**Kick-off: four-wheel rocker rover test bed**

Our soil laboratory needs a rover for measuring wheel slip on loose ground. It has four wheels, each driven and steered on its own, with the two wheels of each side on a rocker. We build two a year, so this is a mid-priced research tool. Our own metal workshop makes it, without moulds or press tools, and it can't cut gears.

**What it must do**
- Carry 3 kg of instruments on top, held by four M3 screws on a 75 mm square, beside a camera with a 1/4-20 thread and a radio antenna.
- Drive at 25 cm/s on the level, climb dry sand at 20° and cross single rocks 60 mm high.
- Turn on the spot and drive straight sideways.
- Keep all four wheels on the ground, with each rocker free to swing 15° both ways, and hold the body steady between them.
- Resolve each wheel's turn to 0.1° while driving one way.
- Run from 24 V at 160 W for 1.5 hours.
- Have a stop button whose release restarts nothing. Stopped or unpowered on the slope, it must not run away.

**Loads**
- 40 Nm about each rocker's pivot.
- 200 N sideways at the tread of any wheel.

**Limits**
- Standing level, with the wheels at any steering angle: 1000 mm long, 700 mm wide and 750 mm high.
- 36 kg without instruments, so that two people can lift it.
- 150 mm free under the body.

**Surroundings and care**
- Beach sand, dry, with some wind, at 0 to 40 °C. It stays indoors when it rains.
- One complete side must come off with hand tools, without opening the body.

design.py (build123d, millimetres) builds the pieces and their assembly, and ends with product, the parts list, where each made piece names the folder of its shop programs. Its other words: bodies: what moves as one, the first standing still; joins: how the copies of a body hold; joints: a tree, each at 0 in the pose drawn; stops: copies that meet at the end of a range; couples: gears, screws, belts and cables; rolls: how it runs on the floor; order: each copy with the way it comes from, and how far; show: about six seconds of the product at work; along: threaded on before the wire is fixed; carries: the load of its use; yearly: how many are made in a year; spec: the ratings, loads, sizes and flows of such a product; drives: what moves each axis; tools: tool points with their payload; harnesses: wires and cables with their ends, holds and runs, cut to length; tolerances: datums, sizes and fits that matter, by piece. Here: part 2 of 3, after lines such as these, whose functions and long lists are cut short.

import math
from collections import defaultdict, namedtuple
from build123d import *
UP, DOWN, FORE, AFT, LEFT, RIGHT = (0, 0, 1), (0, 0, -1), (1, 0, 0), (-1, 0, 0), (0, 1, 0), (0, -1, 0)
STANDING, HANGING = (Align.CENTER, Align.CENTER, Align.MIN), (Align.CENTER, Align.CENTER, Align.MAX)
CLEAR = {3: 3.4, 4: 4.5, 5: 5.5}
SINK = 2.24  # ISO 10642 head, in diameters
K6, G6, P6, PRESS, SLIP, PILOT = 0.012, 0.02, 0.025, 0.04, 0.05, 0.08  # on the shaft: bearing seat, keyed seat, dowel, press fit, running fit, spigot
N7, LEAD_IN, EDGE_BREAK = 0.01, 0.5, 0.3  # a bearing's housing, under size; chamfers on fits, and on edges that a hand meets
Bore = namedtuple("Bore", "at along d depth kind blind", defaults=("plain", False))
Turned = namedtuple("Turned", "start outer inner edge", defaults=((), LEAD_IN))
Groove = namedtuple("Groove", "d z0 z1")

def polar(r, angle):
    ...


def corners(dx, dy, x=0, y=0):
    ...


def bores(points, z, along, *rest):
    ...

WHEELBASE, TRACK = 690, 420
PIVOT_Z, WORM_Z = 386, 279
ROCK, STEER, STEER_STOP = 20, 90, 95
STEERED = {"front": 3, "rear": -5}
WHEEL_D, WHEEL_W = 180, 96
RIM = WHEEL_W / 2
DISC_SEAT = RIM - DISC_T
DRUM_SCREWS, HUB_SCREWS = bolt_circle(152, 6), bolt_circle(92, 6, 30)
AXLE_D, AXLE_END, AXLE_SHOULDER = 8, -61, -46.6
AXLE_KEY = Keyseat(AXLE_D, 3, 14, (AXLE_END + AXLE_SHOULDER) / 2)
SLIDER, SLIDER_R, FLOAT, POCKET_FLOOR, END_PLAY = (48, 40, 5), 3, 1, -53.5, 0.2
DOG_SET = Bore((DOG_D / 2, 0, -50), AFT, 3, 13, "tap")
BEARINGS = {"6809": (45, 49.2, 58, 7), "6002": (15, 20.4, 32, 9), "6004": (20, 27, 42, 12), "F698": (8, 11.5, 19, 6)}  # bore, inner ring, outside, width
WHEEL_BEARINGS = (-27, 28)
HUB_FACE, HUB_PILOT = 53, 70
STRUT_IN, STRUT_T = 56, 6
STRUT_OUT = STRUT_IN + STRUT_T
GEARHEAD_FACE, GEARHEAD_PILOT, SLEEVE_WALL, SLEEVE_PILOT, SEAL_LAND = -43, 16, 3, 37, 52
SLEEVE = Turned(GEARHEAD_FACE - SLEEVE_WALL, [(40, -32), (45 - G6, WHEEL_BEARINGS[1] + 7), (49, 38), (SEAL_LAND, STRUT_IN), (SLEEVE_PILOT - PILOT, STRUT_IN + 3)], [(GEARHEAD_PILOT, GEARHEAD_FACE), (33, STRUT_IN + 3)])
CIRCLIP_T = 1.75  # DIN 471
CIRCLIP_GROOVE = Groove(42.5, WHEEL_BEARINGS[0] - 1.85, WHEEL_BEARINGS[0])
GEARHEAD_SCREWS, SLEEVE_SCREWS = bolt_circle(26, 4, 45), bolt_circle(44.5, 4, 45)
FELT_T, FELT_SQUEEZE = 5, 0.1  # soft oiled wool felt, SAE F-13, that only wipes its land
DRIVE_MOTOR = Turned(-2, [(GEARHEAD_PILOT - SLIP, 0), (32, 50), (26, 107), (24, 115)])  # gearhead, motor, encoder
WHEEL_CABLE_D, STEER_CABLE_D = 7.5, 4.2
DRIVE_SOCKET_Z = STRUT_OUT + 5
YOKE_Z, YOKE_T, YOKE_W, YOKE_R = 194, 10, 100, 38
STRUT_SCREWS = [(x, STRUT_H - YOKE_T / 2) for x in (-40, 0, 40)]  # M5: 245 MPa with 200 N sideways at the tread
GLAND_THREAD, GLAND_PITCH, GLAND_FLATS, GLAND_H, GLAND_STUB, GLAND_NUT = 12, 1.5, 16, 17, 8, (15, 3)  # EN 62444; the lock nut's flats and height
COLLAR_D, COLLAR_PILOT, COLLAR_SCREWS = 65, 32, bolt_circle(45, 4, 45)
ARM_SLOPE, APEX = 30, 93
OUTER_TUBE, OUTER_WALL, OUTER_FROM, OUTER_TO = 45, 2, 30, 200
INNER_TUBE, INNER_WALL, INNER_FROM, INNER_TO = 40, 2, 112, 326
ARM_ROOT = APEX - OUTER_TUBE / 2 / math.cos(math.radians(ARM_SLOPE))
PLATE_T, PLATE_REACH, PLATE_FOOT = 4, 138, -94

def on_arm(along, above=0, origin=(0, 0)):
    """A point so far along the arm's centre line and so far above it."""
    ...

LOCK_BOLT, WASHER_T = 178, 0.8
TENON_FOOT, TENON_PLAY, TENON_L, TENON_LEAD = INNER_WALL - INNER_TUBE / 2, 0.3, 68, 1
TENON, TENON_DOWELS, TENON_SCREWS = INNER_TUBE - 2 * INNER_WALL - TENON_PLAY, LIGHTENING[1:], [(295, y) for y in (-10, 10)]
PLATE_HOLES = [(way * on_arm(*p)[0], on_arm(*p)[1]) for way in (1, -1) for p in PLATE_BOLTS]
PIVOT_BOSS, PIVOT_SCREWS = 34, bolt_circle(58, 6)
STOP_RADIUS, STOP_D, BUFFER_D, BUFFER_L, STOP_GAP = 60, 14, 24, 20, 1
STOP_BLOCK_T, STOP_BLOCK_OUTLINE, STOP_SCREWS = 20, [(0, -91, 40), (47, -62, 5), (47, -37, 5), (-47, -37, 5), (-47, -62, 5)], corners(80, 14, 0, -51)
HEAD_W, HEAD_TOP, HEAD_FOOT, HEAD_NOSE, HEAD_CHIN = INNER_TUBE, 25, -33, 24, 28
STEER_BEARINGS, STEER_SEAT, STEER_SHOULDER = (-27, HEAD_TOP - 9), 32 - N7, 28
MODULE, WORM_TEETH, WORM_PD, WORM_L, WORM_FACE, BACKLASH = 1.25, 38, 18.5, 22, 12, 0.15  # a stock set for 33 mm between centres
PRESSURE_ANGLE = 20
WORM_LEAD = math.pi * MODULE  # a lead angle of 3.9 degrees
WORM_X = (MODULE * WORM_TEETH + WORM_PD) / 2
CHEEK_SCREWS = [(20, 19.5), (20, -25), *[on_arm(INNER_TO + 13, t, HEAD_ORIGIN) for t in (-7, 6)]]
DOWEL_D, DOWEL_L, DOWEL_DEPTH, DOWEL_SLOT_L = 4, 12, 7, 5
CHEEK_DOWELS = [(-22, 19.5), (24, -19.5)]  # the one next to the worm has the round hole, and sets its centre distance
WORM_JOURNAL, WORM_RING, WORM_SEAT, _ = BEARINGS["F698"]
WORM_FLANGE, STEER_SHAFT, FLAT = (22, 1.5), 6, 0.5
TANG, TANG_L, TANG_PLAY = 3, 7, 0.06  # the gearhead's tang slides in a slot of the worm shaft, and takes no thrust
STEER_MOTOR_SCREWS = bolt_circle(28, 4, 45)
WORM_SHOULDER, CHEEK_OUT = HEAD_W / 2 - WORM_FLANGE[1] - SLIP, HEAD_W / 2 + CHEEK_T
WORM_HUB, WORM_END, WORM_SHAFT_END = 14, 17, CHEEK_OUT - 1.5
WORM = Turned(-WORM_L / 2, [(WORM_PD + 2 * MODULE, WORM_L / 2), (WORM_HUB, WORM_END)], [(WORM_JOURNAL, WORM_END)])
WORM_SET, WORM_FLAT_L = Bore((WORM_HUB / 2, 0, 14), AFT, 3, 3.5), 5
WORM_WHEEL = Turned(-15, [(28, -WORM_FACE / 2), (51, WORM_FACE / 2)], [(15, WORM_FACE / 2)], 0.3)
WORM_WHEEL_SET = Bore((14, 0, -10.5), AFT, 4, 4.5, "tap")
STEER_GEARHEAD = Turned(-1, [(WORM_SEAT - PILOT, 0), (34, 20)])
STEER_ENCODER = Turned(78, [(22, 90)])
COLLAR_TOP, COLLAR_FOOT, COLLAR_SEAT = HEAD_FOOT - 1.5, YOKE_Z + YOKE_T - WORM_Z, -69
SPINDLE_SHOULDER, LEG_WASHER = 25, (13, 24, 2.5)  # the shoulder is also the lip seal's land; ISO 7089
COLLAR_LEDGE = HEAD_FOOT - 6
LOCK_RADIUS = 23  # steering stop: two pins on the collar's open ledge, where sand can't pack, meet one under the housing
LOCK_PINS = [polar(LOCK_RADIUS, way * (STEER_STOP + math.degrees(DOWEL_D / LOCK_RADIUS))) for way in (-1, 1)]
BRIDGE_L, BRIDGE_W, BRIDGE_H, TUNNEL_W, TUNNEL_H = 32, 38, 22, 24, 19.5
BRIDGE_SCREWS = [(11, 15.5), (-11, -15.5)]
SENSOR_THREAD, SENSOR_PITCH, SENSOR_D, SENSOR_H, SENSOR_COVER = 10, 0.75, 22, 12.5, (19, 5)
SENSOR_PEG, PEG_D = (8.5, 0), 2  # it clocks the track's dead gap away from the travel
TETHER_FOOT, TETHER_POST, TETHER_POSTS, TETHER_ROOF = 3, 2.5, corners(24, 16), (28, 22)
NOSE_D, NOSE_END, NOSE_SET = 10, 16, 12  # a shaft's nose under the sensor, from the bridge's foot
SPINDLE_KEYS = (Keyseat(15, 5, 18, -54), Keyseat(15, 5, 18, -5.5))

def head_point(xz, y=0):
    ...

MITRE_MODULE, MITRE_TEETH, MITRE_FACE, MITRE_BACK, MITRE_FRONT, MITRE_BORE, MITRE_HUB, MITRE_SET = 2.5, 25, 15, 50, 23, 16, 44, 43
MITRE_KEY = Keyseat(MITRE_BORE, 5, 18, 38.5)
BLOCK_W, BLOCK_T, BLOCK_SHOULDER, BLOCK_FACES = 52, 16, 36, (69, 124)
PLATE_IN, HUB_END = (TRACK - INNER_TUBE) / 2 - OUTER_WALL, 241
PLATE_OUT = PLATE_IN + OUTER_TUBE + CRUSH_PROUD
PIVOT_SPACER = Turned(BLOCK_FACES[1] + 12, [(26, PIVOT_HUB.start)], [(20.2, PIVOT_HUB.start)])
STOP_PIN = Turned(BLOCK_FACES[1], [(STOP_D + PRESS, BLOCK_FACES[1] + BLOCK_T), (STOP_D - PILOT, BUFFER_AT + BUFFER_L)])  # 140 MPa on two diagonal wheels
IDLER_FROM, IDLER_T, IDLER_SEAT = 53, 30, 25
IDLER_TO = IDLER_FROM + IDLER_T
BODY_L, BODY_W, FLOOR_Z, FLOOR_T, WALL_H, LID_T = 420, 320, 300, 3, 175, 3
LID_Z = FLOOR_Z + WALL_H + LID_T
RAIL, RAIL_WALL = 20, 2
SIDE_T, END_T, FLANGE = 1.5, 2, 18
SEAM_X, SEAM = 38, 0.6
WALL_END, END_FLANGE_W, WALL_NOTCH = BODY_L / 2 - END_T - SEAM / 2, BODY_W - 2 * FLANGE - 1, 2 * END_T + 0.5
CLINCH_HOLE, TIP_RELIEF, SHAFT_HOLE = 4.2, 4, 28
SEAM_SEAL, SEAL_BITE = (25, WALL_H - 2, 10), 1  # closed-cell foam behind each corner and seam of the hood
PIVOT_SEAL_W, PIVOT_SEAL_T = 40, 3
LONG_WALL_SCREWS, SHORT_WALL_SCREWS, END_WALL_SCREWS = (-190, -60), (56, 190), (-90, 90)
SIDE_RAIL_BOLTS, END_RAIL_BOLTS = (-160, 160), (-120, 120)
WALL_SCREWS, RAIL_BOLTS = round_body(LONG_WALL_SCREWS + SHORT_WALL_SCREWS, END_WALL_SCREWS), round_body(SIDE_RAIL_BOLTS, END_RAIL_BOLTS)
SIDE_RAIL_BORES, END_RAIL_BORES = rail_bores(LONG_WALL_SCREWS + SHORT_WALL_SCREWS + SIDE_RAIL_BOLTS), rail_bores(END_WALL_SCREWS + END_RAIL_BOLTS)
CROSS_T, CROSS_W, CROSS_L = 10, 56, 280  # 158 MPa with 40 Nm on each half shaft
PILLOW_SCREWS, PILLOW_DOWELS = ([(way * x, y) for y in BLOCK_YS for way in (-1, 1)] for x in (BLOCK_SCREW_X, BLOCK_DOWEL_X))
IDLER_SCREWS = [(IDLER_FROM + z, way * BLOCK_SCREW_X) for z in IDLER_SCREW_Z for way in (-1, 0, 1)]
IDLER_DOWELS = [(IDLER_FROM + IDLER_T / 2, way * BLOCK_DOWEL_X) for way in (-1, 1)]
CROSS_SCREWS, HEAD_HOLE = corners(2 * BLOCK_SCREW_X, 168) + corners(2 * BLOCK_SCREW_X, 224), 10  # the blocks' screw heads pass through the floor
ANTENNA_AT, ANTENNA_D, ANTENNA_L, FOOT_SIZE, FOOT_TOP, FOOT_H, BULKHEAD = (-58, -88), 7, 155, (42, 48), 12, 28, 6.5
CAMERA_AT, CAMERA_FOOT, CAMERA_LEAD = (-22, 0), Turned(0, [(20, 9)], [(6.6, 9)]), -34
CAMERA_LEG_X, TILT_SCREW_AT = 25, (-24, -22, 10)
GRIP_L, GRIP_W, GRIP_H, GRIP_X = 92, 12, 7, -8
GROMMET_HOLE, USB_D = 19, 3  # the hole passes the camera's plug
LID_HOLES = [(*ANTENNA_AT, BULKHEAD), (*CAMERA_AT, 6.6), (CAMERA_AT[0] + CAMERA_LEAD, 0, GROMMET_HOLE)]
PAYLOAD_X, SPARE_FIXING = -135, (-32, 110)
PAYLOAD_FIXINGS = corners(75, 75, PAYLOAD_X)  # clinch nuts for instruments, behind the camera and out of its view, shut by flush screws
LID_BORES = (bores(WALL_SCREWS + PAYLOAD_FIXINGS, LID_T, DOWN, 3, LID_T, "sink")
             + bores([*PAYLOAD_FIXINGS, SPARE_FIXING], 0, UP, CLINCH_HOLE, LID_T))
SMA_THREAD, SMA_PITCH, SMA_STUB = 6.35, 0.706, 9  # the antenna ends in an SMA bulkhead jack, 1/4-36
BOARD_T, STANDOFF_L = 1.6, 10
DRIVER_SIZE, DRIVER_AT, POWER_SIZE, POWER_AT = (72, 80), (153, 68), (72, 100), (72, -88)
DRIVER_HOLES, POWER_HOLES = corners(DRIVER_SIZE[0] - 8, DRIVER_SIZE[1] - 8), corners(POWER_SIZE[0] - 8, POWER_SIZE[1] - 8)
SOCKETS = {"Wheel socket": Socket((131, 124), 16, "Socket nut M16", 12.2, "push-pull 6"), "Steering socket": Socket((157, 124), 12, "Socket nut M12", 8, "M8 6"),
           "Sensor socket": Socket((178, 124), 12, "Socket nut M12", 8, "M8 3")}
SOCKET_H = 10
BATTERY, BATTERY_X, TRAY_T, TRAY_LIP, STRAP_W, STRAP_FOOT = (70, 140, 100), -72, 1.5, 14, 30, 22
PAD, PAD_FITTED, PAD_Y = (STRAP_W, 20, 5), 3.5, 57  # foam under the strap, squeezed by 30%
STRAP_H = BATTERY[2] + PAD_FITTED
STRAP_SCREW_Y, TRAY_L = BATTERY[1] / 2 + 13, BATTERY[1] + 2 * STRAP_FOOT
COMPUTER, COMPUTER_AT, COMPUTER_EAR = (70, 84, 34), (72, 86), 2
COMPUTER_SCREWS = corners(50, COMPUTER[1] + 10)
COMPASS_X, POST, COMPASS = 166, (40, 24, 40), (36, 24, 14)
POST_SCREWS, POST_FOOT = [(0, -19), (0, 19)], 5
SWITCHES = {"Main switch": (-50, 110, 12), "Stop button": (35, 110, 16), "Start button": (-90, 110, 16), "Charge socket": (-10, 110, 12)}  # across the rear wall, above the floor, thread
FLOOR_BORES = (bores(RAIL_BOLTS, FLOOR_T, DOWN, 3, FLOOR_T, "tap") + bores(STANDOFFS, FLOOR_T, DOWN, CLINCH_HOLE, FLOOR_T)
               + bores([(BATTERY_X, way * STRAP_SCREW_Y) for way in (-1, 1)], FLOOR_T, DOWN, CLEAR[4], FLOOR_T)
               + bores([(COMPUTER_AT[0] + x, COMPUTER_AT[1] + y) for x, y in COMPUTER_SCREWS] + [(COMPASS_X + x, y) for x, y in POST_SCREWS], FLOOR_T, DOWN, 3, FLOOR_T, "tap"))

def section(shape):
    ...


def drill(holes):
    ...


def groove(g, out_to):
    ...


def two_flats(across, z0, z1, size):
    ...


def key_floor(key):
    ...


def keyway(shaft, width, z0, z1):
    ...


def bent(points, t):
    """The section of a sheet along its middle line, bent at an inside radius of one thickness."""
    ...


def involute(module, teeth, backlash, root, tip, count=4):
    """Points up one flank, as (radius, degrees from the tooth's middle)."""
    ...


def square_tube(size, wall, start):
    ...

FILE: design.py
# ======== Body

def panel(holes):
    with BuildSketch() as outline:
        RectangleRounded(BODY_L, BODY_W, 1)
        for x, y, d in holes:
            with Locations((x, y)):
                Circle(d / 2, mode=Mode.SUBTRACT)
    return outline.sketch


def floor_outline():
    screws = [(*p, d) for points, d in ((WALL_SCREWS, CLEAR[3]), (CROSS_SCREWS, CLEAR[5]), (PILLOW_SCREWS + IDLER_SCREWS, HEAD_HOLE)) for p in points]
    return panel(screws + [(*p, s.thread + 0.3) for s in SOCKETS.values() for p in corners(2 * s.at[0], 2 * s.at[1])])


def make_floor():
    with BuildPart() as p:
        extrude(floor_outline(), FLOOR_T)
        drill(FLOOR_BORES)
    return p.part


def make_top_panel():
    with BuildPart() as p:
        extrude(panel(LID_HOLES), LID_T)
        drill(LID_BORES)
    return p.part


def make_side_rail():
    with BuildPart() as p:
        extrude(square_tube(RAIL, RAIL_WALL, -BODY_L / 2), BODY_L)
        drill(SIDE_RAIL_BORES)
    return p.part


def make_end_rail():
    with BuildPart() as p:
        extrude(square_tube(RAIL, RAIL_WALL, RAIL - BODY_W / 2), BODY_W - 2 * RAIL)
        drill(END_RAIL_BORES)
    return p.part


# A wall of the hood stands on z = 0 with its face at y = 0 and its flanges toward +y.
Wall = namedtuple("Wall", "t web flange screws reliefs holes")
END_SPAN, END_FLANGE = (-BODY_W / 2, BODY_W / 2), (-END_FLANGE_W / 2, END_FLANGE_W / 2)
LONG_WALL = Wall(SIDE_T, (-WALL_END, SEAM_X), (-WALL_END, SEAM_X), LONG_WALL_SCREWS, SIDE_RAIL_BOLTS[:1], [(0, PIVOT_Z - FLOOR_Z, SHAFT_HOLE), (0, PIVOT_Z - FLOOR_Z - STOP_RADIUS, STOP_D + 1.5)])
SHORT_WALL = Wall(SIDE_T, (SEAM_X + SEAM, WALL_END), (SEAM_X + SEAM, WALL_END), SHORT_WALL_SCREWS, SIDE_RAIL_BOLTS[1:], [])
FRONT_WALL = Wall(END_T, END_SPAN, END_FLANGE, END_WALL_SCREWS, END_RAIL_BOLTS, [])
REAR_WALL = Wall(END_T, END_SPAN, END_FLANGE, END_WALL_SCREWS, END_RAIL_BOLTS, [(-y, z, d + 0.3) for y, z, d in SWITCHES.values()])


def wall_ears(wall):
    """Where the web runs on at full height into the hood's corners, beyond the bend reliefs."""
    return [] if wall.web == wall.flange else [(wall.web[0], wall.flange[0] - wall.t), (wall.flange[1] + wall.t, wall.web[1])]


def hood_wall(wall):
    mid = wall.t / 2
    channel = bent([(FLANGE, mid), (mid, mid), (mid, WALL_H - mid), (FLANGE, WALL_H - mid)], wall.t)
    with BuildPart() as p:
        extrude(Plane.YZ.offset(wall.flange[0]) * channel, wall.flange[1] - wall.flange[0], dir=FORE)
        with Locations((wall.web[0], 0, WALL_NOTCH)):
            Box(wall.web[1] - wall.web[0], wall.t, WALL_H - 2 * WALL_NOTCH, align=Align.MIN)
        for x0, x1 in wall_ears(wall):
            with Locations((x0, 0, 0)):
                Box(x1 - x0, wall.t, WALL_H, align=Align.MIN)
        with Locations(*[(x, RAIL / 2) for x in wall.screws]):
            Hole(CLINCH_HOLE / 2)
        drill(bores([(x, RAIL / 2) for x in wall.reliefs], 0, UP, TIP_RELIEF, wall.t))  # room for the tips of the rail screws
        drill([Bore((x, 0, z), LEFT, d, wall.t) for x, z, d in wall.holes])
    return p.part


def make_long_wall():
    return hood_wall(LONG_WALL)


def make_short_wall():
    return hood_wall(SHORT_WALL)


def make_front_wall():
    return hood_wall(FRONT_WALL)


def make_rear_wall():
    return hood_wall(REAR_WALL)


def make_seam_seal():
    with BuildPart() as p:
        Box(*SEAM_SEAL, align=STANDING)
    return p.part


def make_pivot_seal():
    """Felt inside the wall, round the pivot spacer and the stop pin."""
    with BuildPart() as p:
        with BuildSketch():
            with Locations((-STOP_RADIUS / 2, 0)):
                SlotCenterToCenter(STOP_RADIUS, PIVOT_SEAL_W)
            Circle(PIVOT_SPACER.outer[0][0] / 2 - FELT_SQUEEZE, mode=Mode.SUBTRACT)
            with Locations((-STOP_RADIUS, 0)):
                Circle(STOP_PIN.outer[1][0] / 2 - FELT_SQUEEZE, mode=Mode.SUBTRACT)
        extrude(amount=PIVOT_SEAL_T)
    return p.part


def make_antenna_foot():
    with BuildPart() as p:
        with BuildSketch():
            RectangleRounded(*FOOT_SIZE, 4)
        extrude(amount=3)
        with BuildSketch(Plane.XY.offset(3)):
            RectangleRounded(*FOOT_SIZE, 4)
        with BuildSketch(Plane.XY.offset(FOOT_H)):
            RectangleRounded(FOOT_TOP, FOOT_TOP, 4)
        loft(ruled=True)
        Hole(BULKHEAD / 2)
    return p.part


def make_camera_foot():
    with BuildPart() as p:
        revolve(section(CAMERA_FOOT), Axis.Z)
    return p.part


def make_panel_grip():
    with BuildPart() as p:
        with BuildSketch():
            RectangleRounded(GRIP_L, GRIP_W, 3)
        extrude(amount=GRIP_H)
        fillet(p.edges().group_by(Axis.Z)[-1], 2)
    return p.part


def make_battery_tray():
    x, mid = BATTERY[0] / 2 + 1.5 * TRAY_T, TRAY_T / 2
    channel = bent([(-x, TRAY_LIP), (-x, mid), (x, mid), (x, TRAY_LIP)], TRAY_T)
    with BuildPart() as p:
        extrude(Plane.XZ * channel, TRAY_L / 2, both=True)
        with Locations((0, STRAP_SCREW_Y), (0, -STRAP_SCREW_Y)):
            Hole(CLEAR[4] / 2)
    return p.part


def make_battery_strap():
    mid = TRAY_T / 2
    y, top = BATTERY[1] / 2 + 1.5 * TRAY_T, STRAP_H + mid
    hat = bent([(-TRAY_L / 2, mid), (-y, mid), (-y, top), (y, top), (y, mid), (TRAY_L / 2, mid)], TRAY_T)
    with BuildPart() as p:
        extrude(Plane.YZ * hat, STRAP_W / 2, both=True)
        with Locations((0, STRAP_SCREW_Y), (0, -STRAP_SCREW_Y)):
            Hole(CLEAR[5] / 2)
    return p.part


def make_battery_pad():
    with BuildPart() as p:
        Box(*PAD, align=STANDING)
    return p.part


def make_compass_post():
    with BuildPart() as p:
        with BuildSketch():
            RectangleRounded(POST[0], POST[1] + 26, 4)
        extrude(amount=POST_FOOT)
        Box(*POST, align=STANDING)
        Box(POST[0] - 5, POST[1] - 5, POST[2] - 3, align=STANDING, mode=Mode.SUBTRACT)
        with Locations(*POST_SCREWS):
            Hole(CLEAR[3] / 2)
    return p.part


def bare_board(size, holes):
    with BuildPart() as p:
        Box(*size, BOARD_T, align=STANDING)
        with Locations(*holes):
            Hole(1.6)
    return p.part


def make_driver_board():
    return bare_board(DRIVER_SIZE, DRIVER_HOLES)


def make_power_board():
    return bare_board(POWER_SIZE, POWER_HOLES)


# ======== Bought parts

def hex_socket(z, flats, depth):
    with BuildSketch(Plane.XY.offset(z)) as key:
        RegularPolygon(flats / 2, 6, major_radius=False)
    extrude(key.sketch, -depth, mode=Mode.SUBTRACT)


def make_cap_screw(d, length):
    head, key = {3: (5.5, 2.5), 4: (7, 3), 5: (8.5, 4), 6.35: (9.5, 4.8)}[d]
    with BuildPart() as p:
        Cylinder(head / 2, d, align=STANDING)
        Cylinder(d / 2, length, align=HANGING)
        rims = p.edges().filter_by(GeomType.CIRCLE).sort_by(Axis.Z)
        chamfer([rims[0], rims[-1]], d / 10)
        hex_socket(d, key, 0.55 * d)
    return p.part


def make_button_screw(d, length):
    r, h = 0.95 * d, 0.55 * d
    with BuildPart() as p:
        with BuildSketch(Plane.XZ):
            with BuildLine():
                Polyline((0.4 * d, h), (0, h), (0, -length), (0.4 * d, -length), (d / 2, d / 10 - length), (d / 2, 0), (r, 0), (r, 0.15 * h))
                RadiusArc((r, 0.15 * h), (0.4 * d, h), -1.5 * d)
            make_face()
        revolve(axis=Axis.Z)
        hex_socket(h, 0.6 * d, 0.4 * d)
    return p.part


def make_flush_screw(d, length):
    with BuildPart() as p:
        Cylinder(d / 2, length, align=HANGING)
        chamfer(p.edges().sort_by(Axis.Z)[0], d / 10)
        Cone(d / 2, SINK * d / 2, (SINK - 1) * d / 2, align=HANGING)
        hex_socket(0, 0.65 * d, 0.45 * d)
    return p.part


def make_set_screw(d, length):
    with BuildPart() as p:
        Cylinder(d / 2, length, align=HANGING)
        chamfer(p.edges().sort_by(Axis.Z)[0], 0.12 * d)
        hex_socket(0, d / 2, 0.4 * length)
    return p.part


def make_nut(d, flats, height, collar=0):
    with BuildPart() as p:
        with BuildSketch():
            RegularPolygon(flats / 2, 6, major_radius=False)
        extrude(amount=height)
        revolve(section(Turned(0, [(1.16 * flats, height)], (), min(0.085 * flats, 0.4 * height))), Axis.Z, mode=Mode.INTERSECT)
        if collar:
            Cylinder(0.46 * flats, collar, align=STANDING)
            fillet(p.edges().sort_by(Axis.Z)[-1], 0.07 * flats)
        Hole(d / 2)
    return p.part


def make_ring(bore, outside, height, edge=0):
    with BuildPart() as p:
        Cylinder(outside / 2, height, align=STANDING)
        if bore:
            Hole(bore / 2)
        if edge:
            chamfer(p.edges().filter_by(GeomType.CIRCLE), edge)
    return p.part


def make_inner_ring(kind):
    bore, split, _, width = BEARINGS[kind]
    return make_ring(bore, split, width, 0.3)


def make_outer_ring(kind):
    _, split, outside, width = BEARINGS[kind]
    return make_ring(split + 0.1, outside, width, 0.3)


def make_flanged_ring(kind):
    ring, flange = make_outer_ring(kind), make_ring(BEARINGS[kind][2] - 2, *WORM_FLANGE)
    with BuildPart() as p:
        add([ring, flange])
    return p.part


def make_clinch_nut():
    with BuildPart() as p:
        Cylinder(3.15, 1.5, align=STANDING)
        Cylinder(CLINCH_HOLE / 2, 0.9, align=HANGING)
        Hole(1.5)
    return p.part


def make_key(key):
    with BuildPart() as p:
        with BuildSketch():
            SlotOverall(key.length, key.width)
        extrude(amount=key.width)
    return p.part


def make_circlip():
    with BuildPart() as p:
        with BuildSketch():
            with Locations((-0.8, 0)):
                Circle(25.1)
            with Locations((24.2, 4.6), (24.2, -4.6)):
                Circle(3)
                Circle(1.25, mode=Mode.SUBTRACT)
            Circle(CIRCLIP_GROOVE.d / 2, mode=Mode.SUBTRACT)
            Rectangle(30, 3.6, align=(Align.MIN, Align.CENTER), mode=Mode.SUBTRACT)
        extrude(amount=CIRCLIP_T)
    return p.part


def make_lip_seal():
    lip = SPINDLE_SHOULDER / 2 - 0.1
    with BuildPart() as p:
        with BuildSketch(Plane.XZ):
            Polygon((lip + 0.9, 0), (16, 0), (16, 4), (15, 4), (15, 1), (lip + 1.6, 1), (lip + 0.9, 3.3), (lip, 2.9), (lip, 2.4), align=None)
        revolve(axis=Axis.Z)
    return p.part


def make_round_unit(shape):
    with BuildPart() as p:
        revolve(section(shape), Axis.Z)
    return p.part


def lead_boot(mouth, d):
    """The sealed boot by which a unit's own lead leaves it."""
    with Locations(Plane(mouth, z_dir=FORE)):
        Cylinder(d / 2, 5, align=STANDING)


def socket(mouth, out, row, size):
    """A plug's socket, standing on its unit, with the mouth's middle at that point."""
    with Locations(Plane(mouth, row, out)):
        Box(size[0] + 1.6, size[1] + 1.4, size[2] + 3, align=HANGING)
        Box(size[0] + 0.2, size[1] + 0.2, size[2] + 0.1, align=HANGING, mode=Mode.SUBTRACT)


PH4, PH3, XH6, XH4, USB, SMA = (9.8, 4.5, 4.5), (7.8, 4.5, 4.5), (17.3, 5.7, 5), (12.3, 5.7, 5), (12.5, 5, 12), (6.4, 6.4, 4)
XT30, XT60 = (10.2, 5.2, 6), (15.5, 8.2, 8)
DRIVE_SOCKET, STEER_LEAD, SENSOR_LEAD = (0, 15, DRIVE_SOCKET_Z - GEARHEAD_FACE), (-14, 0, 84), (-14, 0, 9)
BATTERY_SOCKET, CHARGE_PORT = (-25, -50, BATTERY[2] + 2), (-25, -22, BATTERY[2] + 2)
PORTS = {"bus": (-22, -30, XH4), "compass": (22, -30, PH4), "angle": (22, -10, PH3), "camera": (-18, 5, USB), "antenna": (-18, 28, SMA)}
PORT_Z = COMPUTER[2] + 2


def make_drive_motor():
    with BuildPart() as p:
        revolve(section(DRIVE_MOTOR), Axis.Z)
        Cylinder((AXLE_D + SLIP) / 2, 20, mode=Mode.SUBTRACT)
        with Locations((0, 0, 10)):  # room of the last planet carrier
            Cylinder(9, 2.1, mode=Mode.SUBTRACT)
        drill(bores(GEARHEAD_SCREWS, 0, UP, 3, 6))
        socket(DRIVE_SOCKET, LEFT, FORE, XH6)
    return p.part


def make_drive_output():
    with BuildPart() as p:
        revolve(section(Turned(AXLE_END - GEARHEAD_FACE, [(AXLE_D - G6, AXLE_SHOULDER - GEARHEAD_FACE), (11, DRIVE_MOTOR.start - 0.2), (AXLE_D - G6, 9), (17, 11)], (), 0.3)), Axis.Z)
        with BuildSketch(Plane((key_floor(AXLE_KEY), 0, AXLE_KEY.z - GEARHEAD_FACE), UP, FORE)):
            SlotOverall(AXLE_KEY.length, AXLE_KEY.width)
        extrude(amount=AXLE_KEY.width)
    return p.part


def make_steering_gearhead():
    with BuildPart() as p:
        revolve(section(STEER_GEARHEAD), Axis.Z)
        Cylinder((STEER_SHAFT + SLIP) / 2, 16, mode=Mode.SUBTRACT)
        drill(bores(STEER_MOTOR_SCREWS, 0, UP, 3, 6))
    return p.part


def make_steering_encoder():
    with BuildPart() as p:
        revolve(section(STEER_ENCODER), Axis.Z)
        d, end = STEER_ENCODER.outer[0]
        groove(Groove(5, end - 1.5, end), d - 3)  # sunk end cover round a centre boss
        lead_boot(STEER_LEAD, 6)
    return p.part


def make_steering_output():
    tip = WORM_SHAFT_END - CHEEK_OUT - TANG_L + 0.4
    with BuildPart() as p:
        revolve(section(Turned(tip, [(STEER_SHAFT - 0.01, 7.95)])), Axis.Z)
        two_flats(TANG, tip, tip + TANG_L, STEER_SHAFT)
    return p.part


def make_flatted_shaft(start, end):
    with BuildPart() as p:
        revolve(section(Turned(start, [(STEER_SHAFT - 0.01, end)])), Axis.Z)
        with Locations((STEER_SHAFT / 2 - FLAT, 0, start)):
            Box(2, STEER_SHAFT, 7, align=(Align.MIN, Align.CENTER, Align.MIN), mode=Mode.SUBTRACT)
    return p.part


def make_angle_sensor():
    with BuildPart() as p:
        revolve(section(Turned(-5, [(SENSOR_THREAD, 0), (SENSOR_D, SENSOR_H)])), Axis.Z)
        Cylinder((STEER_SHAFT + SLIP) / 2, 12, mode=Mode.SUBTRACT)
        with Locations(SENSOR_PEG):
            Cylinder(PEG_D / 2, 2, align=HANGING)
        lead_boot(SENSOR_LEAD, 5)
    return p.part


def make_sensor_cover():
    with BuildPart() as p:
        Cylinder(SENSOR_COVER[0] / 2, SENSOR_COVER[1], align=STANDING)
        fillet(p.edges().sort_by(Axis.Z)[-1], 3)
    return p.part


def make_worm():
    root, tip, turns = WORM_PD / 2 - 1.25 * MODULE, WORM_PD / 2 + 1.2 * MODULE, 4
    half = lambda r: WORM_LEAD / 4 + (r - WORM_PD / 2) * math.tan(math.radians(PRESSURE_ANGLE))
    with BuildPart() as turn:
        with BuildLine():
            Helix(WORM_LEAD, WORM_LEAD, WORM_PD / 2)
        with BuildSketch(Plane.XZ):
            Polygon((root, -half(root)), (tip, -half(tip)), (tip, half(tip)), (root, half(root)), align=None)
        sweep(is_frenet=True)
    with BuildPart() as p:
        revolve(section(WORM).rotate(Axis.Z, 100), Axis.Z)
        for k in range(-turns, turns - 1):
            with Locations((0, 0, (k + 0.5) * WORM_LEAD)):
                add(turn.part, mode=Mode.SUBTRACT)
        drill([WORM_SET])
    return p.part


def wheel_flank(z, way, count=5):
    """The flank that the worm's thread leaves in the wheel at the height z, from root to tip."""
    pitch, depth = MODULE * WORM_TEETH / 2, 1.25 * MODULE
    root, points = WORM_X - math.sqrt((WORM_PD / 2 + depth) ** 2 - z ** 2), []
    rise, lean = WORM_LEAD / math.tau, math.tan(math.radians(PRESSURE_ANGLE))
    for k in range(count):
        x = root + (pitch + depth - root) * k / (count - 1)
        r = math.hypot(WORM_X - x, z)
        on_worm = rise * math.asin(z / r) + way * (WORM_LEAD / 4 + BACKLASH / 2 - (r - WORM_PD / 2) * lean)
        in_mesh = (pitch - x) / (rise * z / r ** 2 + way * lean * (WORM_X - x) / r)
        points += [polar(root, math.degrees(on_worm / pitch))] * (k == 0)
        points.append(polar(math.hypot(x, in_mesh), math.degrees(math.atan2(in_mesh, x) - (in_mesh - on_worm) / pitch)))
    return points

def make_worm_wheel():
    with BuildPart() as gap:
        for z in (k * (WORM_FACE + 0.4) / 4 for k in range(-2, 3)):
            near, far = wheel_flank(z, -1), wheel_flank(z, 1)
            with BuildSketch(Plane.XY.offset(z)):
                with BuildLine():
                    Spline(*near[1:])
                    Line(near[-1], far[-1])
                    Spline(*far[:0:-1])
                    Polyline(far[1], far[0], near[0], near[1])
                make_face()
        loft()
    with BuildPart() as p:
        revolve(section(WORM_WHEEL), Axis.Z)
        Torus(WORM_X, WORM_PD / 2 - MODULE, mode=Mode.SUBTRACT)  # the throat
        with PolarLocations(0, WORM_TEETH, 180 / WORM_TEETH):
            add(gap.part, mode=Mode.SUBTRACT)
        keyway(15, 5, WORM_WHEEL.start, WORM_FACE / 2)
        drill([WORM_WHEEL_SET])
    return p.part


def make_mitre_gear():
    pitch, root2 = MITRE_MODULE * MITRE_TEETH / 2, math.sqrt(2)
    cone, low = pitch * root2, 1.25 * MITRE_MODULE
    toe = 1 - MITRE_FACE / cone
    on_back = lambda h, f=1: (f * (pitch + h / root2), f * (pitch - h / root2))  # h above the pitch cone
    flank = involute(MITRE_MODULE, MITRE_TEETH * root2, BACKLASH, cone - low, cone + 1.3 * MITRE_MODULE, 3)
    side = [(x - cone, y) for x, y in (polar(r, 180 / (MITRE_TEETH * root2) - a) for r, a in flank)]
    with BuildPart() as gap:
        for f in (toe - 0.08, 1.05):
            with BuildSketch(Plane((f * pitch, 0, f * pitch), (1, 0, -1), (1, 0, 1))):
                with BuildLine():
                    a, b = [ThreePointArc(*[(f * x, way * f * y) for x, y in side]) for way in (1, -1)]
                    Line(a @ 0, b @ 0)
                    Line(a @ 1, b @ 1)
                make_face()
        loft(ruled=True)
    heel, front = on_back(-low - 2), on_back(-low - 1, toe)
    with BuildPart() as p:
        with BuildSketch(Plane.XZ):
            Polygon((MITRE_BORE / 2, MITRE_FRONT), (front[0] - 1, MITRE_FRONT), front, on_back(MITRE_MODULE, toe), on_back(MITRE_MODULE), heel,
                    (MITRE_HUB / 2, heel[1]), (MITRE_HUB / 2, MITRE_BACK), (MITRE_BORE / 2, MITRE_BACK), align=None)
        revolve(axis=Axis.Z)
        with PolarLocations(0, MITRE_TEETH, -90):
            add(gap.part, mode=Mode.SUBTRACT)
        keyway(MITRE_BORE, MITRE_KEY.width, 0, MITRE_BACK)
        drill([Bore((MITRE_HUB / 2, 0, MITRE_SET), AFT, 4, 13)])
    return p.part


def make_floor_socket(s):
    with BuildPart() as p:
        revolve(section(Turned(-SOCKET_H, [(s.thread, 0), (s.thread + 4, 3), (s.thread - 2, SOCKET_H)])), Axis.Z)
        groove(Groove(s.mouth - 3, -SOCKET_H, 0), s.mouth)  # the plug's shell goes round the contact insert
    return p.part


def make_grommet():
    with BuildPart() as p:
        revolve(section(Turned(-LID_T - 1.5, [(GROMMET_HOLE + 4, 1.5)], [(USB_D, 1.5)])), Axis.Z)
        groove(Groove(GROMMET_HOLE, -LID_T, 0), 2 * GROMMET_HOLE)
    return p.part


def make_gland():
    with BuildPart() as p:
        Cylinder(GLAND_FLATS / 2 - 0.5, GLAND_H, align=STANDING)
        fillet(p.edges().sort_by(Axis.Z)[-1], 3)
        for z, height in ((0, 3), (6, 7)):  # hexagons of the body and the dome nut
            with Locations((0, 0, z)):
                add(make_nut(WHEEL_CABLE_D, GLAND_FLATS, height))
        Cylinder(GLAND_THREAD / 2, GLAND_STUB, align=HANGING)
        chamfer(p.edges().sort_by(Axis.Z)[0], LEAD_IN)
        Hole(WHEEL_CABLE_D / 2)
    return p.part


def make_rail_plug():
    bore = RAIL - 2 * RAIL_WALL
    with BuildPart() as p:
        Box(RAIL, RAIL, 2, align=STANDING)
        fillet(p.edges().group_by(Axis.Z)[-1], 1)
        Box(bore, bore, 10, align=HANGING)
        chamfer(p.edges().group_by(Axis.Z)[0], 0.8)
        Box(bore - 3, bore - 3, 10, align=HANGING, mode=Mode.SUBTRACT)
    return p.part


def make_tie_mount():
    with BuildPart() as p:
        Box(19, 19, 1.5, align=STANDING)
        Box(8, 9, 4.5, align=STANDING)
        with Locations((0, 0, 1.5)):
            Box(4.5, 9, 1.6, align=STANDING, mode=Mode.SUBTRACT)
    return p.part


def make_battery():
    with BuildPart() as p:
        Box(*BATTERY, align=STANDING)
        fillet(p.edges().filter_by(Axis.Z), 4)
        socket(BATTERY_SOCKET, UP, LEFT, XT60)
        with Locations(BATTERY_SOCKET), GridLocations(0, 7.2, 1, 2):  # XT60 contacts
            Cylinder(2.2, XT60[2] + 1, align=HANGING)
        socket(CHARGE_PORT, UP, LEFT, XT30)
    return p.part


def make_computer():
    with BuildPart() as p:
        Box(*COMPUTER, align=STANDING)
        fillet(p.edges().filter_by(Axis.Z), 3)
        Box(COMPUTER[0] - 8, COMPUTER[1] + 20, COMPUTER_EAR, align=STANDING)
        with Locations(*COMPUTER_SCREWS):
            Hole(CLEAR[3] / 2)
        for x, y, size in PORTS.values():
            socket((x, y, PORT_Z), UP, FORE, size)
    return p.part


def make_compass():
    with BuildPart() as p:
        Box(*COMPASS, align=STANDING)
        fillet(p.edges().filter_by(Axis.Z), 2)
        socket((0, 0, COMPASS[2] + 2), UP, FORE, PH4)
    return p.part


def make_antenna():
    with BuildPart() as p:
        Cylinder(ANTENNA_D / 2, ANTENNA_L, align=STANDING)
        fillet(p.edges().sort_by(Axis.Z)[-1], 3)
        Cylinder(4.75, 14, align=STANDING)
        Cylinder(SMA_THREAD / 2, FOOT_H + LID_T + SMA_STUB, align=HANGING)
    return p.part


def make_camera():
    with BuildPart() as p:
        Box(34, 30, 35, align=STANDING)
        fillet(p.edges().filter_by(Axis.Z), 9)
        fillet(p.edges().group_by(Axis.Z)[-1], 5)
        with Locations(Location((CAMERA_LEAD, 12, 12), (90, 0, 0))):  # drum of the tilt head
            add(make_ring(0, 36, 34, 3))
        with Locations((-16, 0, 14)):
            Box(12, 20, 20)
        with Locations((3, 0, 35)):  # clamp knob
            Cylinder(4, 5, align=STANDING)
        with Locations((3, 0, 40)):
            add(make_ring(0, 18, 6, 1))
        with Locations(Plane((15, 0, 12), z_dir=FORE)):  # lens mount
            Cylinder(10, 14, align=STANDING)
        with Locations((CAMERA_LEG_X, 0, -CAMERA_FOOT.outer[0][1])):  # thin leg under the lens
            Cylinder(1.5, 14, align=STANDING)
        drill([Bore((0, 0, 0), UP, 6.35, 9)])  # 1/4-20 tripod thread
    return p.part


def make_main_switch():
    with BuildPart() as p:
        with Locations((0, 0, -END_T)):
            Box(16, 29, 18, align=HANGING)
            Cylinder(6, 10, align=STANDING)
        with Locations(Location((0, 0, 7), (-8, 0, 0))):
            Cone(1.8, 2.8, 18, align=STANDING)
        with Locations((0, 9, -END_T - 18), (0, -9, -END_T - 18)):
            Box(6.3, 0.8, 8, align=HANGING)
    return p.part


TAG_L, TAG_PITCH = 6, 6
PANEL_UNITS = {"Stop button": Turned(-26, [(14, -10), (16, 0), (21, 4), (12, 10), (29, 19)]), "Start button": Turned(-26, [(14, -10), (16, 0), (21, 4), (13, 6)]),
               "Charge socket": Turned(-18, [(10, -10), (12, 0), (17, 3), (15, 12)])}


def make_panel_unit(shape):
    with BuildPart() as p:
        revolve(section(shape), Axis.Z)
        with Locations((0, TAG_PITCH / 2, shape.start), (0, -TAG_PITCH / 2, shape.start)):
            Box(2.8, 0.5, TAG_L, align=HANGING)
    return p.part


# ======== Where each copy sits, what joins it, and the order of assembly
# Screws and plain nuts are set with medium thread locker. Gears and bushes are greased.
# Keys, dowels, clinch nuts, standoffs and plugs grip by their own oversize, knurl or ribs, and are drawn at their holes' sizes

PLACES, BODIES, NAMED = defaultdict(list), defaultdict(list, body=[]), {}
JOINS, JOINTS, COUPLES, DRIVES, STOPS, ORDER = [], [], [], [], [], []
FLIP = Rot(180, 0, 0)
SIDES, ENDS = {"right": -1, "left": 1}, {"front": 1, "rear": -1}
CORNERS = [(f"{end} {side}", end, side) for side in SIDES for end in ENDS]


def frame(origin, z, x=None):
    return Plane(origin, x_dir=x, z_dir=z).location


def point(at, p=(0, 0, 0)):
    return [round(v, 3) for v in (at * Pos(*p)).position]


def direction(at, v=UP):
    return [round(c, 6) for c in (at * Pos(*v)).position - at.position]


def spots(at, points, z, turn=Rot()):
    return [at * Pos(x, y, z) * turn for x, y in points]


def copy_of(piece, body, at):
    PLACES[piece].append(at)
    BODIES[body].append(f"{piece}-{len(PLACES[piece])}")
    return BODIES[body][-1]


def fit(steps, piece, body, places, way=UP, travel=45, join=None):
    """Puts copies of a piece, all from the first one's own direction `way`; join is (copy, kind)."""
    places = places if isinstance(places, list) else [places]
    names = [copy_of(piece, body, at) for at in places]
    steps.append({"put": names, "from": direction(places[0], way), "travel": travel})
    JOINS.extend([name, *join] for name in names if join)
    return names[0]


def fit_unit(steps, parts, way=UP, travel=45):
    """Puts the parts (piece, body, place) of one bought unit together."""
    names = [copy_of(*part) for part in parts]
    steps.append({"put": names, "from": direction(parts[0][2], way), "travel": travel})
    return names


def fit_bearing(steps, kind, inner, outer, at, way=UP, travel=45):
    return fit_unit(steps, [(f"Bearing {kind} inner", inner, at), (f"Bearing {kind} outer", outer, at)], way, travel)


def fit_group(steps, name, own, **way):
    ORDER.append({"group": name, "steps": own})
    steps.append({"put": [f"@{name}"], **way})


def fit_key(steps, key, body, at, shaft):
    return fit(steps, f"Key {key.width}x{key.length}", body, at * frame((key_floor(key), 0, key.z), FORE, UP), travel=8, join=(shaft, "press"))


def fit_set_screw(steps, d, length, body, at, tip, z):
    fit(steps, f"Set screw M{d}x{length}", body, at * frame((tip + length, 0, z), FORE), travel=20)


def fit_sensor(steps, fixed, moving, at, turned=0, mount=("Sensor bridge", "Cap screw M3x30", BRIDGE_H)):
    """The potentiometer in its mount, which centres itself on the shaft's nose before its screws are tightened."""
    (piece, screw, height), own = mount, []
    top, turn = at * Pos(0, 0, BRIDGE_H), Rot(0, 0, turned)
    fit(own, piece, fixed, at)
    sensor, *_ = fit_unit(own, [("Angle sensor", fixed, top), ("Angle sensor shaft", moving, top * turn), ("Angle sensor cover", fixed, top * Pos(0, 0, SENSOR_H))], travel=25)
    fit(own, "Sensor nut", fixed, at * Pos(0, 0, TUNNEL_H) * FLIP)
    fit_group(steps, f"{moving} sensor", own, **{"from": direction(at), "travel": 30})
    fit(steps, screw, fixed, spots(at, BRIDGE_SCREWS, height))
    fit_set_screw(steps, 3, 3, moving, at * turn, STEER_SHAFT / 2 - FLAT, NOSE_SET)
    return sensor, top


def hinge(name, on, at, axis, **more):
    JOINTS.append({"name": name, "type": "hinge", "on": on, "moves": name, "at": at, "axis": list(axis), **more})


def build_wheel(corner, at):
    """The wheel round its sleeve and motor, on its strut."""
    steps, wheel, leg = [], f"{corner} wheel", f"{corner} steering"
    hub = fit(steps, "Wheel hub", wheel, at)
    fit(steps, "Outer disc", wheel, at * Pos(0, 0, DISC_SEAT), DOWN, 90)
    fit(steps, "Cap screw M3x8", wheel, spots(at, HUB_SCREWS, DISC_SEAT, FLIP))
    rings = [fit_bearing(steps, "6809", leg, wheel, at * Pos(0, 0, z), way) for z, way in zip(WHEEL_BEARINGS, (DOWN, UP))]
    fit(steps, "Felt seal", wheel, at * Pos(0, 0, HUB_FACE - FELT_T - 1), join=(hub, "glue"))
    sleeve = fit(steps, "Motor sleeve", leg, at, travel=110)
    JOINS.extend([outer, hub, "press"] for _, outer in rings)
    fit(steps, "Circlip", leg, at * Pos(0, 0, CIRCLIP_GROOVE.z1 - CIRCLIP_T - 0.05), DOWN, join=(sleeve, "snap"))
    motor = at * Pos(0, 0, GEARHEAD_FACE)
    unit = fit_unit(steps, [("Drive motor", leg, motor), ("Drive output", wheel, motor)], travel=135)
    fit(steps, "Flush screw M3x8", leg, spots(at, GEARHEAD_SCREWS, SLEEVE.start, FLIP))
    fit(steps, "Drive dog", wheel, at, DOWN, join=(unit[1], "glue"))  # retaining compound keeps reversals off the key
    fit_set_screw(steps, 3, 5, wheel, at, key_floor(AXLE_KEY) + AXLE_KEY.width, DOG_SET.at[2])
    NAMED[corner, "drum"] = fit(steps, "Drum", wheel, at, DOWN, 125)
    fit(steps, "Flush screw M3x10", wheel, spots(at, DRUM_SCREWS, RIM))
    fit(steps, "Drive slider", wheel, at * Pos(0, 0, POCKET_FLOOR + END_PLAY), DOWN)
    fit(steps, "Drive disc", wheel, at, DOWN)
    fit(steps, "Flush screw M3x10", wheel, spots(at, DRUM_SCREWS, -RIM, FLIP))
    fit(steps, "Strut", leg, at * Pos(0, 0, STRUT_IN))
    fit(steps, "Cap screw M4x12", leg, spots(at, SLEEVE_SCREWS, STRUT_OUT))
    hinge(wheel, leg, point(at), direction(at, UP if at.position.Y > 0 else DOWN))
    # 36 mNm x 246 x 0.6 gives 5.3 Nm (20 degrees of sand slope), and 8.6 at the current limit (rocks to 60 mm); 7900 rpm / 246 is 32 rpm, 30 cm/s
    # Stopped or switched off, the motor is shorted by its driver's relay: on 20 degrees the rover creeps under 1 cm/s
    DRIVES.append({"joint": wheel, "by": unit, "rated": 5, "peak": 8.5, "speed": 192, "brake": False})
    NAMED[corner, "drive"], NAMED[corner, "axle"] = (unit[0], motor), at
    return steps


def build_head(corner, rocker, at, inward, steered):
    """The steering head down to the yoke; inward is the sign of the motor's side along the head's y."""
    steps, leg, worm_body = [], f"{corner} steering", f"{corner} worm"
    turned = at * Rot(0, 0, steered)
    housing = NAMED[corner, "housing"] = fit(steps, "Steering housing", rocker, at)
    fit(steps, "Dowel 4x12", rocker, at * Pos(LOCK_RADIUS, 0, HEAD_FOOT + DOWEL_DEPTH) * FLIP, join=(housing, "press"))
    for way in (1, -1):
        fit(steps, "Dowel 4x12", rocker, [at * frame(head_point(p, way * (HEAD_W / 2 - DOWEL_DEPTH)), (0, way, 0)) for p in CHEEK_DOWELS], join=(housing, "press"))
    gear = fit(steps, "Worm wheel", leg, turned, FORE, 70)
    own = []
    spindle = fit(own, "Spindle", leg, turned)
    lower = fit_bearing(own, "6002", leg, rocker, at * Pos(0, 0, STEER_BEARINGS[0]), travel=80)
    fit(own, "Lower spacer", leg, turned, travel=70)
    fit_key(own, SPINDLE_KEYS[1], leg, turned, spindle)
    fit_group(steps, f"{corner} spindle", own, **{"from": DOWN, "travel": 90})
    fit(steps, "Upper spacer", leg, turned)
    upper = fit_bearing(steps, "6002", leg, rocker, at * Pos(0, 0, STEER_BEARINGS[1]))
    JOINS.extend([[lower[0], spindle, "press"], [lower[1], housing, "press"], [upper[1], housing, "press"]])
    fit(steps, "Thin nut M12x1", leg, turned * Pos(0, 0, HEAD_TOP))
    fit_set_screw(steps, 4, 5, leg, turned, key_floor(SPINDLE_KEYS[1]) + 5, WORM_WHEEL_SET.at[2])
    fit(steps, "Lip seal", rocker, at * Pos(0, 0, HEAD_FOOT + 0.5), DOWN, 65, join=(housing, "press"))
    fit_key(steps, SPINDLE_KEYS[0], leg, turned, spindle)
    own = []
    collar = fit(own, "Collar", leg, turned)
    fit(own, "Dowel 4x12", leg, spots(turned, LOCK_PINS, COLLAR_LEDGE - DOWEL_DEPTH), join=(collar, "press"))
    fit_group(steps, f"{corner} collar", own, **{"from": DOWN, "travel": 60})
    fit(steps, "Hardened washer M12", leg, turned * Pos(0, 0, COLLAR_SEAT) * FLIP)
    fit(steps, "Nut M12x1", leg, turned * Pos(0, 0, COLLAR_SEAT - LEG_WASHER[2]) * FLIP)
    yoke = turned * Pos(0, 0, YOKE_Z - WORM_Z) * Rot(0, 0, 90 - 90 * inward)
    fit(steps, "Yoke", leg, yoke, DOWN)
    fit(steps, "Flush screw M4x16", leg, spots(yoke, COLLAR_SCREWS, 0, FLIP))
    NAMED[corner, "sensor"] = fit_sensor(steps, rocker, leg, at * Pos(0, 0, HEAD_TOP), steered)
    own, spin = [], Rot(0, 0, -inward * WORM_TEETH * steered)
    spun = at * frame((WORM_X, 0, 0), (0, inward, 0), FORE) * spin
    shaft = fit(own, "Worm shaft", worm_body, spun)
    worm = fit(own, "Worm", worm_body, spun, DOWN, 50)
    fit_set_screw(own, 3, 3, worm_body, spun, WORM_JOURNAL / 2 - FLAT, WORM_SET.at[2])
    fit(own, "Worm spacer", worm_body, spun, DOWN)
    fit_group(steps, f"{corner} worm shaft", own, **{"from": direction(at, FORE), "travel": 30})
    for way, piece in ((-inward, "Outer cheek"), (inward, "Motor cheek")):
        own, axis = [], at * frame((WORM_X, 0, 0), (0, way, 0), FORE)
        cheek = fit(own, piece, rocker, at * frame((0, CHEEK_OUT if way > 0 else -HEAD_W / 2, 0), RIGHT, FORE))
        inner, outer = fit_bearing(own, "F698", worm_body, rocker, axis * Pos(0, 0, HEAD_W / 2 - WORM_FLANGE[1]), DOWN)
        JOINS.extend([[outer, cheek, "press"], [inner, shaft, "glue"]])  # medium retaining compound keeps the turning ring from creeping
        if way == inward:
            face = axis * Pos(0, 0, CHEEK_OUT)
            unit = fit_unit(own, [("Steering gearhead", rocker, face), ("Steering output", worm_body, face * spin), ("Steering motor", rocker, face), ("Steering encoder", rocker, face),
                                  ("Steering motor flange", rocker, face)])
            fit(own, "Cap screw M3x10", rocker, spots(axis, STEER_MOTOR_SCREWS, HEAD_W / 2, FLIP))
            NAMED[corner, "encoder"], NAMED[corner, "motor can"] = (unit[3], face), unit[2]
        fit_group(steps, f"{corner} {piece.lower()}", own, **{"from": direction(axis), "travel": 30})
        fit(steps, "Cap screw M3x12", rocker, [at * frame(head_point(p, way * CHEEK_OUT), (0, way, 0)) for p in CHEEK_SCREWS], travel=20)
    hinge(leg, rocker, point(at), UP, range=[-STEER - steered, STEER - steered])
    hinge(worm_body, rocker, point(at, (WORM_X, 0, 0)), direction(at, LEFT))
    COUPLES.append({"follows": worm_body, "drive": leg, "ratio": -WORM_TEETH, "between": [worm, gear]})
    # 24 mNm x 27 x 0.75 x 38 x 0.27 (worm) gives 5 Nm, and 6.2 at the current limit; 7900 rpm / 1026 is 46 degrees a second; the worm locks itself
    DRIVES.append({"joint": leg, "by": unit[:2], "rated": 3, "peak": 6, "speed": 46, "brake": False})
    return steps, yoke


def build_rocker(side):
    """Tubes, plates and hub, with a head and a wheel at each end."""
    steps, rocker, s = [], f"{side} rocker", SIDES[side]
    shaft, plate = frame((0, 0, PIVOT_Z), (0, s, 0), UP), frame((0, 0, PIVOT_Z), (0, s, 0), (-s, 0, 0))
    fit(steps, "Pivot hub", rocker, shaft)
    fit(steps, "Inner plate", rocker, plate * Pos(0, 0, PLATE_IN - PLATE_T), DOWN)
    fit(steps, "Button screw M5x12", rocker, spots(plate, PIVOT_SCREWS, PLATE_IN - PLATE_T, FLIP))
    NAMED[side, "stop"] = fit(steps, "Stop block", rocker, plate * Pos(0, 0, PLATE_IN - PLATE_T - STOP_BLOCK_T), DOWN)
    fit(steps, "Cap screw M5x16", rocker, spots(plate, STOP_SCREWS, PLATE_IN))
    for end, e in ENDS.items():
        arm = frame((0, s * TRACK / 2, PIVOT_Z + ARM_ROOT), (0, -e, 0), (e, 0, 0)) * Rot(0, 0, -ARM_SLOPE)
        piece, outboard = ("Inner tube", Rot()) if e != s else ("Mirrored inner tube", FLIP)
        fit(steps, "Outer tube", rocker, arm * outboard * Pos(0, 0, PLATE_IN + (OUTER_TUBE - TRACK) / 2), travel=60)
        NAMED[f"{end} {side}", "arm"] = fit(steps, piece, rocker, arm, FORE, 100), arm
    nested = [p for p in PLATE_HOLES if abs(p[0]) > on_arm(INNER_FROM)[0]]
    fit(steps, "Crush sleeve", rocker, spots(plate, nested, PLATE_IN + OUTER_WALL + INNER_WALL), travel=55)
    fit(steps, "Long crush sleeve", rocker, spots(plate, [p for p in PLATE_HOLES if p not in nested], PLATE_IN + OUTER_WALL), travel=55)
    fit(steps, "Outer plate", rocker, plate * Pos(0, 0, PLATE_OUT))
    fit(steps, "Flush screw M4x12", rocker, spots(plate, PIVOT_SCREWS, PLATE_OUT + PLATE_T))
    fit(steps, "Flush screw M4x60", rocker, spots(plate, PLATE_HOLES, PLATE_OUT + PLATE_T), travel=70)
    fit(steps, "Lock nut M4", rocker, spots(plate, PLATE_HOLES, PLATE_IN - PLATE_T, FLIP))
    locks = [(e * on_arm(LOCK_BOLT)[0], on_arm(LOCK_BOLT)[1]) for e in ENDS.values()]
    fit(steps, "Crush sleeve", rocker, spots(plate, locks, PLATE_IN + OUTER_WALL + INNER_WALL), travel=55)
    fit(steps, "Washer M4", rocker, spots(plate, locks, PLATE_OUT))
    fit(steps, "Cap screw M4x55", rocker, spots(plate, locks, PLATE_OUT + WASHER_T), travel=65)
    fit(steps, "Washer M4", rocker, spots(plate, locks, PLATE_IN, FLIP))
    fit(steps, "Lock nut M4", rocker, spots(plate, locks, PLATE_IN - WASHER_T, FLIP))
    for end, e in ENDS.items():
        corner = f"{end} {side}"
        (tube, arm), at = NAMED[corner, "arm"], Pos(e * WHEELBASE / 2, s * TRACK / 2, WORM_Z) * Rot(0, 0, 90 - 90 * e)
        head, yoke = build_head(corner, rocker, at, -s * e, STEERED[end])
        fit_group(steps, f"{corner} head", head, **{"from": direction(arm, FORE), "travel": TENON_L + 15})
        fit(steps, "Button screw M5x12", rocker, [arm * frame((x, -INNER_TUBE / 2, y), RIGHT) for x, y in TENON_SCREWS], travel=16)
        for x in TENON_DOWELS:
            dowel = fit(steps, "Tenon dowel", rocker, arm * frame((x, 0, s * e * INNER_TUBE / 2), (0, 0, -s * e)), travel=55, join=(NAMED[corner, "housing"], "press"))
            JOINS.append([dowel, tube, "press"])
        axle = yoke * frame((0, 0, WHEEL_D / 2 - YOKE_Z), RIGHT, FORE)
        fit_group(steps, f"{corner} wheel unit", build_wheel(corner, axle), **{"from": direction(axle), "travel": 130})
        fit(steps, "Cap screw M5x16", f"{corner} steering", spots(axle, STRUT_SCREWS, STRUT_OUT))
    return steps


def fit_mitre_gear(steps, body, at, shaft):
    fit_key(steps, MITRE_KEY, body, at, shaft)
    gear = fit(steps, "Mitre gear", body, at, DOWN)
    fit_set_screw(steps, 4, 10, body, at, key_floor(MITRE_KEY) + MITRE_KEY.width, MITRE_SET)
    return gear


def build_differential():
    """A cartridge: both half shafts and the idler, dowelled and screwed to the cross member on the bench."""
    steps, gears, deck = [], {}, Pos(0, 0, FLOOR_Z)
    cross = NAMED["cross member"] = fit(steps, "Cross member", "body", deck)
    fit(steps, "Dowel 4x12", "body", spots(deck, PILLOW_DOWELS, CROSS_T - DOWEL_L / 2), join=(cross, "press"))
    for side, s in SIDES.items():
        own, rocker, at = [], f"{side} rocker", frame((0, 0, PIVOT_Z), (0, s, 0), UP)
        shaft = NAMED[side, "shaft"] = fit(own, "Half shaft", rocker, at)
        for face, way in zip(BLOCK_FACES, (-1, 1)):
            inner, outer = fit_bearing(own, "6004", rocker, "body", at * Pos(0, 0, face - 6 + 6 * way), (0, 0, way), 150)
            block = fit(own, "Pillow block", "body", frame((0, s * (face + way * BLOCK_T), PIVOT_Z), (0, -s * way, 0), (s * way, 0, 0)), DOWN, 150)
            JOINS.extend([[inner, shaft, "press"], [outer, block, "press"]])
        NAMED[side, "pin"] = fit(own, "Stop pin", "body", at * Pos(-STOP_RADIUS, 0), join=(block, "press"))
        gears[side] = fit_mitre_gear(own, rocker, at, shaft)
        fit_group(steps, f"{side} half shaft", own, **{"from": UP, "travel": 40})
        fit(steps, "Cap screw M5x20", "body", spots(deck, [p for p in PILLOW_SCREWS if s * p[1] > 0], 0, FLIP))
        hinge(rocker, "body", point(at, (0, 0, BLOCK_FACES[1])), LEFT, range=[-ROCK, ROCK], holds_by="load")
    own, at = [], frame((0, 0, PIVOT_Z), FORE, UP)
    block = fit(own, "Idler block", "body", frame((IDLER_FROM, 0, PIVOT_Z), FORE, LEFT))
    fit(own, "Idler bush", "body", at, DOWN, join=(block, "press"))
    idler = fit_mitre_gear(own, "idler", at, fit(own, "Idler shaft", "idler", at, travel=70))
    fit_group(steps, "idler", own, **{"from": FORE, "travel": 70})
    fit(steps, "Dowel 4x12", "body", spots(deck, IDLER_DOWELS, CROSS_T - DOWEL_L / 2), DOWN, join=(cross, "press"))
    fit(steps, "Cap screw M5x20", "body", spots(deck, IDLER_SCREWS, 0, FLIP))
    NAMED["rock sensor"] = fit_sensor(steps, "body", "idler", at * Pos(0, 0, IDLER_TO), mount=("Sensor tether", "Cap screw M3x10", TETHER_FOOT))
    hinge("idler", "body", [IDLER_FROM, 0, PIVOT_Z], FORE)
    COUPLES.extend([{"follows": "idler", "drive": "right rocker", "ratio": 1, "between": [idler, gears["right"]]},
                    {"follows": "left rocker", "drive": "idler", "ratio": -1, "between": [gears["left"], idler]}])
    return steps


def build_wall(piece, wall, at, rim_ties):
    steps = []
    sheet = fit(steps, piece, "body", at)
    for z, turn in ((wall.t, Rot()), (WALL_H - wall.t, FLIP)):
        fit(steps, "Clinch nut M3", "body", spots(at, [(x, RAIL / 2) for x in wall.screws], z, turn), travel=10, join=(sheet, "press"))
    inside = lambda x, z, along: at * frame((x, wall.t, z), LEFT, along)
    if wall is LONG_WALL:
        fit(steps, "Seam seal", "body", inside(SEAM_X, WALL_H / 2, FORE), join=(sheet, "glue"))
        fit(steps, "Pivot seal", "body", inside(0, PIVOT_Z - FLOOR_Z, UP), join=(sheet, "glue"))
    for name, z in rim_ties.items():
        fit_mount(steps, f"{name} rim tie", "body", sheet, frame((RIM_TIE_X, BODY_W / 2 - wall.t, z), RIGHT, FORE))
    if wall_ears(wall):
        corner = (BODY_W - SEAM_SEAL[0]) / 2 - SIDE_T + SEAL_BITE
        fit(steps, "Seam seal", "body", [inside(way * corner, WALL_H / 2, FORE) for way in (-1, 1)], join=(sheet, "glue"))
    if wall is REAR_WALL:
        holes = {piece: frame((-BODY_L / 2, y, FLOOR_Z + z), AFT, RIGHT) for piece, (y, z, _) in SWITCHES.items()}
        fit(steps, "Main switch", "body", holes["Main switch"], DOWN)
        fit(steps, "Switch nut", "body", holes["Main switch"])
        for piece, nut in zip(PANEL_UNITS, ("Button nut", "Button nut", "Switch nut")):
            fit(steps, piece, "body", holes[piece])
            fit(steps, nut, "body", holes[piece] * Pos(0, 0, -END_T) * FLIP)
        fit_mount(steps, "stop tie", "body", sheet, inside(10, WALL_H - 35, FORE))
    return steps


def build_top():
    steps, top = [], Pos(0, 0, LID_Z)
    lid = fit(steps, "Top panel", "body", top * Pos(0, 0, -LID_T))
    fit(steps, "Clinch nut M3", "body", spots(top, [*PAYLOAD_FIXINGS, SPARE_FIXING], -LID_T, FLIP), travel=10, join=(lid, "press"))
    fit(steps, "Panel screw", "body", spots(top, PAYLOAD_FIXINGS, 0))
    fit(steps, "Blanking screw", "body", top * Pos(*SPARE_FIXING))
    fit(steps, "Panel grip", "body", top * Pos(GRIP_X, (GRIP_W - BODY_W) / 2), join=(lid, "glue"))
    antenna, camera = top * Pos(*ANTENNA_AT), top * Pos(*CAMERA_AT)
    fit(steps, "Antenna foot", "body", antenna)
    fit(steps, "Antenna", "body", antenna * Pos(0, 0, FOOT_H))
    fit(steps, "Antenna nut", "body", antenna * Pos(0, 0, -LID_T) * FLIP)
    fit(steps, "Camera foot", "body", camera)
    raised = camera * Pos(0, 0, CAMERA_FOOT.outer[0][1])
    fit_unit(steps, [("Camera", "body", raised), ("Camera lens", "body", raised * frame((29, 0, 12), FORE)), ("Camera tilt screw", "body", raised * frame(TILT_SCREW_AT, RIGHT))])
    fit(steps, "Grommet", "body", camera * Pos(CAMERA_LEAD, 0), DOWN, 15, join=(lid, "snap"))
    fit(steps, "Camera screw", "body", camera * Pos(0, 0, -LID_T) * FLIP)
    for name, x, y, turn in LID_MOUNTS:
        fit_mount(steps, name, "body", lid, top * Pos(x, y, -LID_T) * Rot(0, 0, turn) * FLIP)
    return steps


def fit_mount(steps, name, body, on, at):
    """A self-adhesive mount for a cable tie; the cable runs along its x."""
    NAMED[name] = fit(steps, "Tie mount", body, at, travel=10, join=(on, "glue")), at
